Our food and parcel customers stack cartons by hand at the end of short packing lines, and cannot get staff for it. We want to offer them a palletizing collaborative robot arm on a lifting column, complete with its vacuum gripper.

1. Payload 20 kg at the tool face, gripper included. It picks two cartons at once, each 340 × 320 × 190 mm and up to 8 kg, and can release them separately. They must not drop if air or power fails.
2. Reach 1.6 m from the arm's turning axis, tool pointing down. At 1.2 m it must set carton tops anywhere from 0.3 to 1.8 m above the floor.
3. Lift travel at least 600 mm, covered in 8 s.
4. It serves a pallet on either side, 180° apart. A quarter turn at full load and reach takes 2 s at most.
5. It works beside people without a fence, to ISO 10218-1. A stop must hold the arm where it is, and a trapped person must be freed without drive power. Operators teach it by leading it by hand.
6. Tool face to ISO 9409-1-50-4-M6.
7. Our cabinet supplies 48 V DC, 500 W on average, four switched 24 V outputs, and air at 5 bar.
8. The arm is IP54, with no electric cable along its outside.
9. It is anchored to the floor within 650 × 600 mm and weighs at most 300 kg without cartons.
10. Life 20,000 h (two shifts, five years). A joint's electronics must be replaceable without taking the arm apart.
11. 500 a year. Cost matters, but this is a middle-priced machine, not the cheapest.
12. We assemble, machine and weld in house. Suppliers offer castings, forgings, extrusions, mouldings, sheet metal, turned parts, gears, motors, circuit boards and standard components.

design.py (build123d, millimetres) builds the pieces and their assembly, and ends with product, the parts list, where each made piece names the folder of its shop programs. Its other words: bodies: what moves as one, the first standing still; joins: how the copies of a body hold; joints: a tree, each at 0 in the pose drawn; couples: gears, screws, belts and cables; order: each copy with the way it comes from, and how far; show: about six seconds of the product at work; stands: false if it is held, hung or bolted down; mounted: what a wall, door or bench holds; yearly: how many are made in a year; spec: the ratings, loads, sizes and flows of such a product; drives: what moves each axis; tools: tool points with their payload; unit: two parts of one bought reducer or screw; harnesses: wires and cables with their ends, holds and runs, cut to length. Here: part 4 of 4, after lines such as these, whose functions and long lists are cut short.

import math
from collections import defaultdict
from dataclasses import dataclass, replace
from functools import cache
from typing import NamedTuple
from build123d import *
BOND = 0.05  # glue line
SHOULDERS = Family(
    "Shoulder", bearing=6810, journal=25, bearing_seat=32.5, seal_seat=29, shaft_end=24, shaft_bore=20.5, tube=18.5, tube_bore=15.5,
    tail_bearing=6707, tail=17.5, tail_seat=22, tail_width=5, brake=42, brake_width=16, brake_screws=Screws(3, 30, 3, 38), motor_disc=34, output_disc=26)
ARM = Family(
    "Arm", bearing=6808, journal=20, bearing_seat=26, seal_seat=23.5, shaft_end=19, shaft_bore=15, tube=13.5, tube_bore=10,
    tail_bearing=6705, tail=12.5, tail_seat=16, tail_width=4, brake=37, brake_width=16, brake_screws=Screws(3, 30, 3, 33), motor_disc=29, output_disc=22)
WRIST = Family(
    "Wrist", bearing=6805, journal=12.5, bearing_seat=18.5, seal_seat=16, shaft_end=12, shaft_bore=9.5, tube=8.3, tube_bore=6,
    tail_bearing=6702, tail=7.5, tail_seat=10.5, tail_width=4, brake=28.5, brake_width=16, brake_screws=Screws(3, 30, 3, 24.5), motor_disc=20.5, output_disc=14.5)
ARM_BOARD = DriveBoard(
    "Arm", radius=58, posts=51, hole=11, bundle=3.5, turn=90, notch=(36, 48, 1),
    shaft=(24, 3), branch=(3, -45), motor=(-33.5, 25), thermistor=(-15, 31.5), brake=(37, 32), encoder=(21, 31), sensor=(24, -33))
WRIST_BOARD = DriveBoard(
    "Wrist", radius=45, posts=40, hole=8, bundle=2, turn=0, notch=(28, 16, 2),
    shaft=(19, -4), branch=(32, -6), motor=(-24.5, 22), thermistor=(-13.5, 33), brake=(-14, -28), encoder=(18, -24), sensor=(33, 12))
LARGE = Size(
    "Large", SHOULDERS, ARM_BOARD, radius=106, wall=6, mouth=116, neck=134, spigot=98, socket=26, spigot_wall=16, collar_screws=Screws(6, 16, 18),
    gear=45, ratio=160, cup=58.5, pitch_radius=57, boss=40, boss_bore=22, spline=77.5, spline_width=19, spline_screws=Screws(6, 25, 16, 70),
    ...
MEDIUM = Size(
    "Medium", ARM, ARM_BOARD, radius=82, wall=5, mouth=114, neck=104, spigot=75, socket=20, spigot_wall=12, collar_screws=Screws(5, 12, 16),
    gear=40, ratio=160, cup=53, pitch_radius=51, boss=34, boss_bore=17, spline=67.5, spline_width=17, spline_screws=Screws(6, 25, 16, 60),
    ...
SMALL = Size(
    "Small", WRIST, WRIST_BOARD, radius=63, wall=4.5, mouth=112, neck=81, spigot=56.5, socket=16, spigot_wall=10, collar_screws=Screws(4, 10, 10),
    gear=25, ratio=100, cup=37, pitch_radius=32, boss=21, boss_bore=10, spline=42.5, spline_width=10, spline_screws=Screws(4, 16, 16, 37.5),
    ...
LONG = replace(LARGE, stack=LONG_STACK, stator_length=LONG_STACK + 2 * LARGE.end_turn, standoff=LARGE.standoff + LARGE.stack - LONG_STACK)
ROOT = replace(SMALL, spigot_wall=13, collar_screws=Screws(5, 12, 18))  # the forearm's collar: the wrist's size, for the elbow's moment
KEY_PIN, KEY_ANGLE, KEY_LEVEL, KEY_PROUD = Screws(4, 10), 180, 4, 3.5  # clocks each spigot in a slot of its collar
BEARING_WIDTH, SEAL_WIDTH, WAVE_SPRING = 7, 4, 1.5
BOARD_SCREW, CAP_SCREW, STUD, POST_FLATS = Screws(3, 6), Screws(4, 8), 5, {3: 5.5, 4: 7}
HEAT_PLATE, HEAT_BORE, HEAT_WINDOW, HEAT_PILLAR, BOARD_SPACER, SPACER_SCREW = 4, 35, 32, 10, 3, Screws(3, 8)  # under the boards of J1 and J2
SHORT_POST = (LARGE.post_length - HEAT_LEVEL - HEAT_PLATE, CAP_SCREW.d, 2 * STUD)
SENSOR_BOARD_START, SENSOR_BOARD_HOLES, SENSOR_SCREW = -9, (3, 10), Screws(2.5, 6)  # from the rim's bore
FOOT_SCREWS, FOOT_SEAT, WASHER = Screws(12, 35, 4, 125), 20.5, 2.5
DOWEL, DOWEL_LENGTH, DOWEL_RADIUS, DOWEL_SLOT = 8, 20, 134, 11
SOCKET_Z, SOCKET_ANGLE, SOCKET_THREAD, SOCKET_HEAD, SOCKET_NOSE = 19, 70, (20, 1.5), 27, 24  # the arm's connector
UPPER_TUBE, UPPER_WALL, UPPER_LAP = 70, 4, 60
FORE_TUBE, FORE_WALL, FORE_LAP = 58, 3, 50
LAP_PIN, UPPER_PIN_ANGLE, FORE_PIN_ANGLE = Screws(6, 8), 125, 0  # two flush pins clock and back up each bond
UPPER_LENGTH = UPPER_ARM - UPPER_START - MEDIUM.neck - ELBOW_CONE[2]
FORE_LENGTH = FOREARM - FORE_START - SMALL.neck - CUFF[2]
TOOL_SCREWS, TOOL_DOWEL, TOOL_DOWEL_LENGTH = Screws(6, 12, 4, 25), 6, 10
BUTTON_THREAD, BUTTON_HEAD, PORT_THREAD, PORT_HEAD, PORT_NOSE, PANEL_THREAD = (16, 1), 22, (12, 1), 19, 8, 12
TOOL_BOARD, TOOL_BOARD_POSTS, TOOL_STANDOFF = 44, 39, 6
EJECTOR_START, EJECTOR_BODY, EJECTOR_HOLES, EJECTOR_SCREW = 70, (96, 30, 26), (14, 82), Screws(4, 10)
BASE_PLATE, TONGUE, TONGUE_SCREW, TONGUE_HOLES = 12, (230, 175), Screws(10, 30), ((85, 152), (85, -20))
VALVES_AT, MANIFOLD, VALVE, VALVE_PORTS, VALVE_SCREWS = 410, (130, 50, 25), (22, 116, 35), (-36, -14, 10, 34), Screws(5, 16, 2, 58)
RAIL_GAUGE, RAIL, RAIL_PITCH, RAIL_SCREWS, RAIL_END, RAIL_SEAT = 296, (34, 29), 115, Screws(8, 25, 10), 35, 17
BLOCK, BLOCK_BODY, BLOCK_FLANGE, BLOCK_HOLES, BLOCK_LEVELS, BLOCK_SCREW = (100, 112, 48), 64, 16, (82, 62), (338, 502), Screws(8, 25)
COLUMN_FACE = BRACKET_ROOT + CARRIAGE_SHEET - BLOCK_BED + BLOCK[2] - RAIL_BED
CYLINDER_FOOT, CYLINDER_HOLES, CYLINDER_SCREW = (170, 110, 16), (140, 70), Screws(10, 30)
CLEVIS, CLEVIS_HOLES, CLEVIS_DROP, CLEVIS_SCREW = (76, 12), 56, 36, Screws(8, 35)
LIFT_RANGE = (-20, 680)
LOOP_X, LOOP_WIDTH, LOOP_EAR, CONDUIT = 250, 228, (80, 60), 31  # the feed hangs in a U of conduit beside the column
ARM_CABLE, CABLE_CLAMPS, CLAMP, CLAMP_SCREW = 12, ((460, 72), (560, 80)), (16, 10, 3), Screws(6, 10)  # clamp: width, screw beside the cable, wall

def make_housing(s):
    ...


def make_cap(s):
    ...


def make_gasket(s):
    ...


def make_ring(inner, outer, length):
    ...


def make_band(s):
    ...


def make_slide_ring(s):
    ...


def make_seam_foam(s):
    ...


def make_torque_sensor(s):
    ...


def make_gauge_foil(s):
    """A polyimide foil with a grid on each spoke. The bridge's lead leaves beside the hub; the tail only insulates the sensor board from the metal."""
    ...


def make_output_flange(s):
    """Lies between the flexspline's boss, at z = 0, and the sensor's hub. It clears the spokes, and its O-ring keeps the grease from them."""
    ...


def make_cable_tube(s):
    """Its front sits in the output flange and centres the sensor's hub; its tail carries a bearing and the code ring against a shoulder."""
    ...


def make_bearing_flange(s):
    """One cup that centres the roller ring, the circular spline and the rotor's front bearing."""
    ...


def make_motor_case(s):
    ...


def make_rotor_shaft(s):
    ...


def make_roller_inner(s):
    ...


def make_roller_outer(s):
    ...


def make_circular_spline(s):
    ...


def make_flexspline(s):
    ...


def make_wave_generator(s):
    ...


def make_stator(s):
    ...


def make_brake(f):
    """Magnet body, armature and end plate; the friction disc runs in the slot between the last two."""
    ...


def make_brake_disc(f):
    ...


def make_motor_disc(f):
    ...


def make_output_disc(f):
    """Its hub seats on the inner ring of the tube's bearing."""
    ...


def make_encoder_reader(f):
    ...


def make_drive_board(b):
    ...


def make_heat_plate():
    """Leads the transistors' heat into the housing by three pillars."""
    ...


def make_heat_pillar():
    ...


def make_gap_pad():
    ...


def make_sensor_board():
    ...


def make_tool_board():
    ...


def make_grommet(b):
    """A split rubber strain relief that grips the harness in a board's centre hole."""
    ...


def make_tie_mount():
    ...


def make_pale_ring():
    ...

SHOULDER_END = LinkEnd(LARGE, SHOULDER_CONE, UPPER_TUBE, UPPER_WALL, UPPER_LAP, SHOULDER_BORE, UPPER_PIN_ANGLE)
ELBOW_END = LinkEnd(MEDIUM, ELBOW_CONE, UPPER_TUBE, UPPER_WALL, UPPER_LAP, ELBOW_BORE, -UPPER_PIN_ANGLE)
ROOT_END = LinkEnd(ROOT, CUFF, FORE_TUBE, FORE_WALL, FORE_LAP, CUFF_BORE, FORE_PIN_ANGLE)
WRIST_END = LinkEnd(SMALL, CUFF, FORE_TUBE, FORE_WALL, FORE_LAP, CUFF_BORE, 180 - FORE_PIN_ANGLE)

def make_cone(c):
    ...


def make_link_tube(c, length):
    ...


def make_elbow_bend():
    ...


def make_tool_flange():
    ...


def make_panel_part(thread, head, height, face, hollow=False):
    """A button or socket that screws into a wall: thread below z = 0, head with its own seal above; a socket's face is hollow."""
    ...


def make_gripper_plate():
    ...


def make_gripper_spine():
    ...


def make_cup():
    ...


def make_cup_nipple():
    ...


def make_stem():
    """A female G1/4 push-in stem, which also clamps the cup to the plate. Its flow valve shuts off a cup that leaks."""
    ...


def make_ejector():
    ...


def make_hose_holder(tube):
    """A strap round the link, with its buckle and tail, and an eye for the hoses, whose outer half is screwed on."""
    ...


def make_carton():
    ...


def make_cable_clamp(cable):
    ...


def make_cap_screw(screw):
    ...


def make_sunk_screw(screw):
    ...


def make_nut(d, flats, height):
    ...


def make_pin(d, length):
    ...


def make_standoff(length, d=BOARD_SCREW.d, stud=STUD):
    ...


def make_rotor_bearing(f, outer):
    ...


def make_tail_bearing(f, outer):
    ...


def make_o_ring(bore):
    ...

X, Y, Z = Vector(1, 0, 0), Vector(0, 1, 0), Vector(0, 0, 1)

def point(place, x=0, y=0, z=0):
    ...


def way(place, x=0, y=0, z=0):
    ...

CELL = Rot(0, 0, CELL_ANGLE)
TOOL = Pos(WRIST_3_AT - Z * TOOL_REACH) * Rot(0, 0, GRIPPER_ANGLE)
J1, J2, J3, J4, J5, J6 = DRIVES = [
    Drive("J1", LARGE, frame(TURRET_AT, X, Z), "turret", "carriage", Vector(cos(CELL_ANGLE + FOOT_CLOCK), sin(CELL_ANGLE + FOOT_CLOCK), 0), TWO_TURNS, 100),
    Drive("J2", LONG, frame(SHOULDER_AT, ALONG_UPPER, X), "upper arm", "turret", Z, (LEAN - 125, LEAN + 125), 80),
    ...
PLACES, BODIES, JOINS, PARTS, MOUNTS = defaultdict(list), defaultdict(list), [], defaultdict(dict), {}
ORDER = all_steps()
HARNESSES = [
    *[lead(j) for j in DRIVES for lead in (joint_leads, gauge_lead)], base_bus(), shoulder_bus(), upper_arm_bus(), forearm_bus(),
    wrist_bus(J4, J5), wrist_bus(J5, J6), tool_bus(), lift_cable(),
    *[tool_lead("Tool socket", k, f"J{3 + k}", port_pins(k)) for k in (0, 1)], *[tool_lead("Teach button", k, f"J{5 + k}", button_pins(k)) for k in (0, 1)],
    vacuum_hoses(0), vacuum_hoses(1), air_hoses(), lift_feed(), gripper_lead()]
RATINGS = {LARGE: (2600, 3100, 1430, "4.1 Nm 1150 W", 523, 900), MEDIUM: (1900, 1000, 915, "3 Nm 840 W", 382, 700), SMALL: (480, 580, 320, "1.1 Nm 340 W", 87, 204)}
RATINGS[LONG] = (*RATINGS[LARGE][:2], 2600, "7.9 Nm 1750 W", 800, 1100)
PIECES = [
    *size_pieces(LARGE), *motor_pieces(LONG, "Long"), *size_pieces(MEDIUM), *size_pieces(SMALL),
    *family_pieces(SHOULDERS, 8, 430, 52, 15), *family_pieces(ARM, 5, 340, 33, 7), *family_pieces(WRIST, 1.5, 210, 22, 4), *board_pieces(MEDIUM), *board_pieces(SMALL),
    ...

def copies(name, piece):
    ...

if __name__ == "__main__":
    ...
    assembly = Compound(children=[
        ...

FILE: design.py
        *copies("Pale ring", make_pale_ring()),  # Pale ring
        *copies("Large housing", make_housing(LARGE)),  # Large housing
        *copies("Large cap", make_cap(LARGE)),  # Large cap
        *copies("Large cap gasket", make_gasket(LARGE)),  # Large cap gasket
        *copies("Large cap post", make_standoff(*SHORT_POST)),  # Large cap post
        *copies("Large seam band", make_band(LARGE)),  # Large seam band
        *copies("Large slide ring", make_slide_ring(LARGE)),  # Large slide ring
        *copies("Large seam foam", make_seam_foam(LARGE)),  # Large seam foam
        *copies("Large O-ring", make_o_ring(LARGE.spigot)),  # Large O-ring
        *copies("Large flange O-ring", make_o_ring(LARGE.rim)),  # Large flange O-ring
        *copies("Large collar screw", make_sunk_screw(LARGE.collar_screws)),  # Large collar screw
        *copies("Large torque sensor", make_torque_sensor(LARGE)),  # Large torque sensor
        *copies("Large strain gauges", make_gauge_foil(LARGE)),  # Large strain gauges
        *copies("Large hub screw", make_cap_screw(LARGE.hub_screws)),  # Large hub screw
        *copies("Large hub dowel", make_pin(LARGE.dowels.d, LARGE.dowels.length)),  # Large hub dowel
        *copies("Large output flange", make_output_flange(LARGE)),  # Large output flange
        *copies("Large output screw", make_cap_screw(LARGE.output_screws)),  # Large output screw
        *copies("Large cable tube", make_cable_tube(LARGE)),  # Large cable tube
        *copies("Large circular spline", make_circular_spline(LARGE)),  # Large circular spline
        *copies("Large output bearing inner", make_roller_inner(LARGE)),  # Large output bearing inner
        *copies("Large output bearing outer", make_roller_outer(LARGE)),  # Large output bearing outer
        *copies("Large flexspline", make_flexspline(LARGE)),  # Large flexspline
        *copies("Large wave generator", make_wave_generator(LARGE)),  # Large wave generator
        *copies("Large gear screw", make_cap_screw(LARGE.gear_screws)),  # Large gear screw
        *copies("Large bearing flange", make_bearing_flange(LARGE)),  # Large bearing flange
        *copies("Large motor case", make_motor_case(LARGE)),  # Large motor case
        *copies("Large stator", make_stator(LARGE)),  # Large stator
        *copies("Large magnet rotor", make_ring(LARGE.rotor_seat, LARGE.rotor, LARGE.stack)),  # Large magnet rotor
        *copies("Large rotor shaft", make_rotor_shaft(LARGE)),  # Large rotor shaft
        *copies("Long cable tube", make_cable_tube(LONG)),  # Long cable tube
        *copies("Long motor case", make_motor_case(LONG)),  # Long motor case
        *copies("Long stator", make_stator(LONG)),  # Long stator
        *copies("Long magnet rotor", make_ring(LONG.rotor_seat, LONG.rotor, LONG.stack)),  # Long magnet rotor
        *copies("Long rotor shaft", make_rotor_shaft(LONG)),  # Long rotor shaft
        *copies("Heat pillar", make_heat_pillar()),  # Heat pillar
        *copies("Heat plate", make_heat_plate()),  # Heat plate
        *copies("Gap pad", make_gap_pad()),  # Gap pad
        *copies("Board spacer", make_ring(SPACER_SCREW.d / 2 + 0.1, SPACER_SCREW.d, BOARD_SPACER)),  # Board spacer
        *copies("Spacer screw", make_cap_screw(SPACER_SCREW)),  # Spacer screw
        *copies("Medium housing", make_housing(MEDIUM)),  # Medium housing
        *copies("Medium cap", make_cap(MEDIUM)),  # Medium cap
        *copies("Medium cap gasket", make_gasket(MEDIUM)),  # Medium cap gasket
        *copies("Medium cap post", make_standoff(MEDIUM.post_length, CAP_SCREW.d)),  # Medium cap post
        *copies("Medium seam band", make_band(MEDIUM)),  # Medium seam band
        *copies("Medium slide ring", make_slide_ring(MEDIUM)),  # Medium slide ring
        *copies("Medium seam foam", make_seam_foam(MEDIUM)),  # Medium seam foam
        *copies("Medium O-ring", make_o_ring(MEDIUM.spigot)),  # Medium O-ring
        *copies("Medium flange O-ring", make_o_ring(MEDIUM.rim)),  # Medium flange O-ring
        *copies("Medium collar screw", make_sunk_screw(MEDIUM.collar_screws)),  # Medium collar screw
        *copies("Medium torque sensor", make_torque_sensor(MEDIUM)),  # Medium torque sensor
        *copies("Medium strain gauges", make_gauge_foil(MEDIUM)),  # Medium strain gauges
        *copies("Medium hub screw", make_cap_screw(MEDIUM.hub_screws)),  # Medium hub screw
        *copies("Medium hub dowel", make_pin(MEDIUM.dowels.d, MEDIUM.dowels.length)),  # Medium hub dowel
        *copies("Medium output flange", make_output_flange(MEDIUM)),  # Medium output flange
        *copies("Medium output screw", make_cap_screw(MEDIUM.output_screws)),  # Medium output screw
        *copies("Medium cable tube", make_cable_tube(MEDIUM)),  # Medium cable tube
        *copies("Medium circular spline", make_circular_spline(MEDIUM)),  # Medium circular spline
        *copies("Medium output bearing inner", make_roller_inner(MEDIUM)),  # Medium output bearing inner
        *copies("Medium output bearing outer", make_roller_outer(MEDIUM)),  # Medium output bearing outer
        *copies("Medium flexspline", make_flexspline(MEDIUM)),  # Medium flexspline
        *copies("Medium wave generator", make_wave_generator(MEDIUM)),  # Medium wave generator
        *copies("Medium gear screw", make_cap_screw(MEDIUM.gear_screws)),  # Medium gear screw
        *copies("Medium bearing flange", make_bearing_flange(MEDIUM)),  # Medium bearing flange
        *copies("Medium motor case", make_motor_case(MEDIUM)),  # Medium motor case
        *copies("Medium stator", make_stator(MEDIUM)),  # Medium stator
        *copies("Medium magnet rotor", make_ring(MEDIUM.rotor_seat, MEDIUM.rotor, MEDIUM.stack)),  # Medium magnet rotor
        *copies("Medium rotor shaft", make_rotor_shaft(MEDIUM)),  # Medium rotor shaft
        *copies("Medium board standoff", make_standoff(MEDIUM.standoff)),  # Medium board standoff
        *copies("Small housing", make_housing(SMALL)),  # Small housing
        *copies("Small cap", make_cap(SMALL)),  # Small cap
        *copies("Small cap gasket", make_gasket(SMALL)),  # Small cap gasket
        *copies("Small cap post", make_standoff(SMALL.post_length, CAP_SCREW.d)),  # Small cap post
        *copies("Small seam band", make_band(SMALL)),  # Small seam band
        *copies("Small slide ring", make_slide_ring(SMALL)),  # Small slide ring
        *copies("Small seam foam", make_seam_foam(SMALL)),  # Small seam foam
        *copies("Small O-ring", make_o_ring(SMALL.spigot)),  # Small O-ring
        *copies("Small flange O-ring", make_o_ring(SMALL.rim)),  # Small flange O-ring
        *copies("Small collar screw", make_sunk_screw(SMALL.collar_screws)),  # Small collar screw
        *copies("Small torque sensor", make_torque_sensor(SMALL)),  # Small torque sensor
        *copies("Small strain gauges", make_gauge_foil(SMALL)),  # Small strain gauges
        *copies("Small hub screw", make_cap_screw(SMALL.hub_screws)),  # Small hub screw
        *copies("Small hub dowel", make_pin(SMALL.dowels.d, SMALL.dowels.length)),  # Small hub dowel
        *copies("Small output flange", make_output_flange(SMALL)),  # Small output flange
        *copies("Small output screw", make_cap_screw(SMALL.output_screws)),  # Small output screw
        *copies("Small cable tube", make_cable_tube(SMALL)),  # Small cable tube
        *copies("Small circular spline", make_circular_spline(SMALL)),  # Small circular spline
        *copies("Small output bearing inner", make_roller_inner(SMALL)),  # Small output bearing inner
        *copies("Small output bearing outer", make_roller_outer(SMALL)),  # Small output bearing outer
        *copies("Small flexspline", make_flexspline(SMALL)),  # Small flexspline
        *copies("Small wave generator", make_wave_generator(SMALL)),  # Small wave generator
        *copies("Small gear screw", make_cap_screw(SMALL.gear_screws)),  # Small gear screw
        *copies("Small bearing flange", make_bearing_flange(SMALL)),  # Small bearing flange
        *copies("Small motor case", make_motor_case(SMALL)),  # Small motor case
        *copies("Small stator", make_stator(SMALL)),  # Small stator
        *copies("Small magnet rotor", make_ring(SMALL.rotor_seat, SMALL.rotor, SMALL.stack)),  # Small magnet rotor
        *copies("Small rotor shaft", make_rotor_shaft(SMALL)),  # Small rotor shaft
        *copies("Small board standoff", make_standoff(SMALL.standoff)),  # Small board standoff
        *copies("Shoulder bearing inner", make_rotor_bearing(SHOULDERS, False)),  # Shoulder bearing inner
        *copies("Shoulder bearing outer", make_rotor_bearing(SHOULDERS, True)),  # Shoulder bearing outer
        *copies("Shoulder wave spring", make_ring(SHOULDERS.bearing_seat - 3, SHOULDERS.bearing_seat - 0.2, WAVE_SPRING)),  # Shoulder wave spring
        *copies("Shoulder shaft seal", make_ring(SHOULDERS.journal, SHOULDERS.seal_seat + BOND, SEAL_WIDTH)),  # Shoulder shaft seal
        *copies("Shoulder tube bearing inner", make_tail_bearing(SHOULDERS, False)),  # Shoulder tube bearing inner
        *copies("Shoulder tube bearing outer", make_tail_bearing(SHOULDERS, True)),  # Shoulder tube bearing outer
        *copies("Shoulder brake", make_brake(SHOULDERS)),  # Shoulder brake
        *copies("Shoulder brake disc", make_brake_disc(SHOULDERS)),  # Shoulder brake disc
        *copies("Shoulder motor code disc", make_motor_disc(SHOULDERS)),  # Shoulder motor code disc
        *copies("Shoulder output code disc", make_output_disc(SHOULDERS)),  # Shoulder output code disc
        *copies("Shoulder encoder reader", make_encoder_reader(SHOULDERS)),  # Shoulder encoder reader
        *copies("Arm bearing inner", make_rotor_bearing(ARM, False)),  # Arm bearing inner
        *copies("Arm bearing outer", make_rotor_bearing(ARM, True)),  # Arm bearing outer
        *copies("Arm wave spring", make_ring(ARM.bearing_seat - 3, ARM.bearing_seat - 0.2, WAVE_SPRING)),  # Arm wave spring
        *copies("Arm shaft seal", make_ring(ARM.journal, ARM.seal_seat + BOND, SEAL_WIDTH)),  # Arm shaft seal
        *copies("Arm tube bearing inner", make_tail_bearing(ARM, False)),  # Arm tube bearing inner
        *copies("Arm tube bearing outer", make_tail_bearing(ARM, True)),  # Arm tube bearing outer
        *copies("Arm brake", make_brake(ARM)),  # Arm brake
        *copies("Arm brake disc", make_brake_disc(ARM)),  # Arm brake disc
        *copies("Arm motor code disc", make_motor_disc(ARM)),  # Arm motor code disc
        *copies("Arm output code disc", make_output_disc(ARM)),  # Arm output code disc
        *copies("Arm encoder reader", make_encoder_reader(ARM)),  # Arm encoder reader
        *copies("Wrist bearing inner", make_rotor_bearing(WRIST, False)),  # Wrist bearing inner
        *copies("Wrist bearing outer", make_rotor_bearing(WRIST, True)),  # Wrist bearing outer
        *copies("Wrist wave spring", make_ring(WRIST.bearing_seat - 3, WRIST.bearing_seat - 0.2, WAVE_SPRING)),  # Wrist wave spring
        *copies("Wrist shaft seal", make_ring(WRIST.journal, WRIST.seal_seat + BOND, SEAL_WIDTH)),  # Wrist shaft seal
        *copies("Wrist tube bearing inner", make_tail_bearing(WRIST, False)),  # Wrist tube bearing inner
        *copies("Wrist tube bearing outer", make_tail_bearing(WRIST, True)),  # Wrist tube bearing outer
        *copies("Wrist brake", make_brake(WRIST)),  # Wrist brake
        *copies("Wrist brake disc", make_brake_disc(WRIST)),  # Wrist brake disc
        *copies("Wrist motor code disc", make_motor_disc(WRIST)),  # Wrist motor code disc
        *copies("Wrist output code disc", make_output_disc(WRIST)),  # Wrist output code disc
        *copies("Wrist encoder reader", make_encoder_reader(WRIST)),  # Wrist encoder reader
        *copies("Arm drive board", make_drive_board(ARM_BOARD)),  # Arm drive board
        *copies("Arm grommet", make_grommet(ARM_BOARD)),  # Arm grommet
        *copies("Arm case screw", make_cap_screw(MEDIUM.case_screws)),  # Arm case screw
        *copies("Arm spline screw", make_cap_screw(MEDIUM.spline_screws)),  # Arm spline screw
        *copies("Wrist drive board", make_drive_board(WRIST_BOARD)),  # Wrist drive board
        *copies("Wrist grommet", make_grommet(WRIST_BOARD)),  # Wrist grommet
        *copies("Wrist case screw", make_cap_screw(SMALL.case_screws)),  # Wrist case screw
        *copies("Wrist spline screw", make_cap_screw(SMALL.spline_screws)),  # Wrist spline screw
        *copies("Sensor board", make_sensor_board()),  # Sensor board
        *copies("Shoulder cone", make_cone(SHOULDER_END)),  # Shoulder cone
        *copies("Upper arm tube", make_link_tube(SHOULDER_END, UPPER_LENGTH)),  # Upper arm tube
        *copies("Elbow cone", make_cone(ELBOW_END)),  # Elbow cone
        *copies("Elbow bend", make_elbow_bend()),  # Elbow bend
        *copies("Root cuff", make_cone(ROOT_END)),  # Root cuff
        *copies("Forearm cuff", make_cone(WRIST_END)),  # Forearm cuff
        *copies("Forearm tube", make_link_tube(ROOT_END, FORE_LENGTH)),  # Forearm tube
        *copies("Tool flange", make_tool_flange()),  # Tool flange
        *copies("Tool board", make_tool_board()),  # Tool board
        *copies("Gripper spine", make_gripper_spine()),  # Gripper spine
        *copies("Gripper plate", make_gripper_plate()),  # Gripper plate
        *copies("Suction cup", make_cup()),  # Suction cup
        *copies("Cup nipple", make_cup_nipple()),  # Cup nipple
        *copies("Cup stem", make_stem()),  # Cup stem
        *copies("Ejector", make_ejector()),  # Ejector
        *copies("Carton", make_carton()),  # Carton
        *copies("Tie mount", make_tie_mount()),  # Tie mount
        *copies("Upper arm hose holder", make_hose_holder(UPPER_TUBE)),  # Upper arm hose holder
        *copies("Forearm hose holder", make_hose_holder(FORE_TUBE)),  # Forearm hose holder
        *copies("Base socket", make_panel_part(SOCKET_THREAD[0], SOCKET_HEAD, SOCKET_NOSE, 23, hollow=True)),  # Base socket
        *copies("Teach button", make_panel_part(BUTTON_THREAD[0], BUTTON_HEAD, 4, 15)),  # Teach button
        *copies("Tool socket", make_panel_part(PORT_THREAD[0], PORT_HEAD, PORT_NOSE, 8, hollow=True)),  # Tool socket
        *copies("Tool board standoff", make_standoff(TOOL_STANDOFF)),  # Tool board standoff
        *copies("Board screw", make_cap_screw(BOARD_SCREW)),  # Board screw
        *copies("Cap screw", make_cap_screw(CAP_SCREW)),  # Cap screw
        *copies("Brake screw", make_sunk_screw(ARM.brake_screws)),  # Brake screw
        *copies("Sensor board screw", make_cap_screw(SENSOR_SCREW)),  # Sensor board screw
        *copies("Valve screw", make_cap_screw(VALVE_SCREWS)),  # Valve screw
        *copies("Cable clamp", make_cable_clamp(ARM_CABLE)),  # Cable clamp
        *copies("Conduit clamp", make_cable_clamp(CONDUIT)),  # Conduit clamp
        *copies("Clamp screw", make_cap_screw(CLAMP_SCREW)),  # Clamp screw
        *copies("Tool screw", make_cap_screw(TOOL_SCREWS)),  # Tool screw
        *copies("Ejector screw", make_cap_screw(EJECTOR_SCREW)),  # Ejector screw
        *copies("Foot bolt", make_cap_screw(FOOT_SCREWS)),  # Foot bolt
        *copies("Rail screw", make_cap_screw(RAIL_SCREWS)),  # Rail screw
        *copies("Block screw", make_cap_screw(BLOCK_SCREW)),  # Block screw
        *copies("Clevis screw", make_cap_screw(CLEVIS_SCREW)),  # Clevis screw
        *copies("Cylinder screw", make_cap_screw(CYLINDER_SCREW)),  # Cylinder screw
        *copies("Base plate screw", make_sunk_screw(TONGUE_SCREW)),  # Base plate screw
        *copies("Base plate nut", make_nut(TONGUE_SCREW.d, 16, 11.4)),  # Base plate nut
        *copies("Clevis nut", make_nut(CLEVIS_SCREW.d, 13, 6.8)),  # Clevis nut
        *copies("Foot washer", make_ring(6.5, 12, WASHER)),  # Foot washer
        *copies("Foot dowel", make_pin(DOWEL, DOWEL_LENGTH)),  # Foot dowel
        *copies("Tool dowel", make_pin(TOOL_DOWEL, TOOL_DOWEL_LENGTH)),  # Tool dowel
        *copies("Key pin", make_pin(KEY_PIN.d, KEY_PIN.length)),  # Key pin
        *copies("Lap pin", make_pin(LAP_PIN.d, LAP_PIN.length)),  # Lap pin
        *copies("Root collar screw", make_sunk_screw(ROOT.collar_screws)),  # Root collar screw
    ])


def hinge(name, parent, child, at, axis, **more):
    return {"name": name, "type": "hinge", "on": parent, "moves": child, "at": list(at), "axis": list(axis), **more}


def links(j):
    """Parent and child: the turret and the shoulder carry their own motors round."""
    return (j.out, j.case) if j.size.family is SHOULDERS else (j.case, j.out)


def level_tool(shoulder, elbow, **more):
    return {"J2": shoulder, "J3": elbow, "J4": shoulder + elbow, **more}


product = {
    "name": "Palletizing collaborative robot arm",
    "yearly": 500,
    "pieces": {name: entry for piece in PIECES for name, entry in piece.items()},
    "bodies": dict(BODIES),
    "joins": JOINS,  # all screws without a lock nut go in with thread locker
    "joints": [
        {"name": "lift", "type": "slide", "on": "column", "moves": "carriage", "at": point(CELL, RAIL_GAUGE / 2, COLUMN_FACE - RAIL[1] / 2, BLOCK_LEVELS[1]),
         "axis": list(Z), "range": list(LIFT_RANGE)},
        *[hinge(j.name, *links(j), point(j.mouth), way(j.mouth, z=1), range=list(j.range)) for j in DRIVES],
        *[hinge(f"{j.name} rotor", j.case, f"{j.name} rotor", point(j.mouth, z=j.size.stator_level), way(j.mouth, z=1)) for j in DRIVES]],
    "couples": [{"follows": f"{j.name} rotor", "drive": j.name, "ratio": j.size.ratio * (1 if j.size.family is SHOULDERS else -1), "unit": True,
                 "between": [PARTS[j.name]["wave generator"], PARTS[j.name]["circular spline" if j.size.family is SHOULDERS else "flexspline"]]} for j in DRIVES],
    "drives": [
        {"joint": "lift", "by": ["Lift cylinder-1", "Lift rod-1"], "rated": 4000, "peak": 6000, "speed": 100, "brake": True},
        *[{"joint": j.name, "by": [PARTS[j.name]["stator"], PARTS[j.name]["magnet rotor"]], "rated": RATINGS[j.size][-2], "peak": RATINGS[j.size][-1],
           "speed": j.speed, "brake": True} for j in DRIVES]],
    "tools": [{"on": "Tool flange-1", "at": point(TOOL), "payload_kg": 20}],
    "harnesses": HARNESSES,
    "order": ORDER,
    "show": [
        {"move": level_tool(0, -12, lift=380), "seconds": 1.3},
        {"move": level_tool(18, -22, lift=380, J1=-85, J5=6, J6=45), "seconds": 1.6},
        {"move": level_tool(32, -14, lift=60, J1=-85, J5=0, J6=90), "seconds": 1.4},
        {"move": level_tool(10, -18, lift=200, J1=-45, J6=40), "seconds": 1.1},
        {"move": level_tool(0, 0, lift=0, J1=0, J6=0), "seconds": 1.1}],
    "stands": False,
    "mounted": ["Floor plate-1"],
    "spec": {"grams": 268000, "volts": 48, "watts": 500, "ip": 54, "mates": [["Tool flange-1", "PCD 50"]]},
}
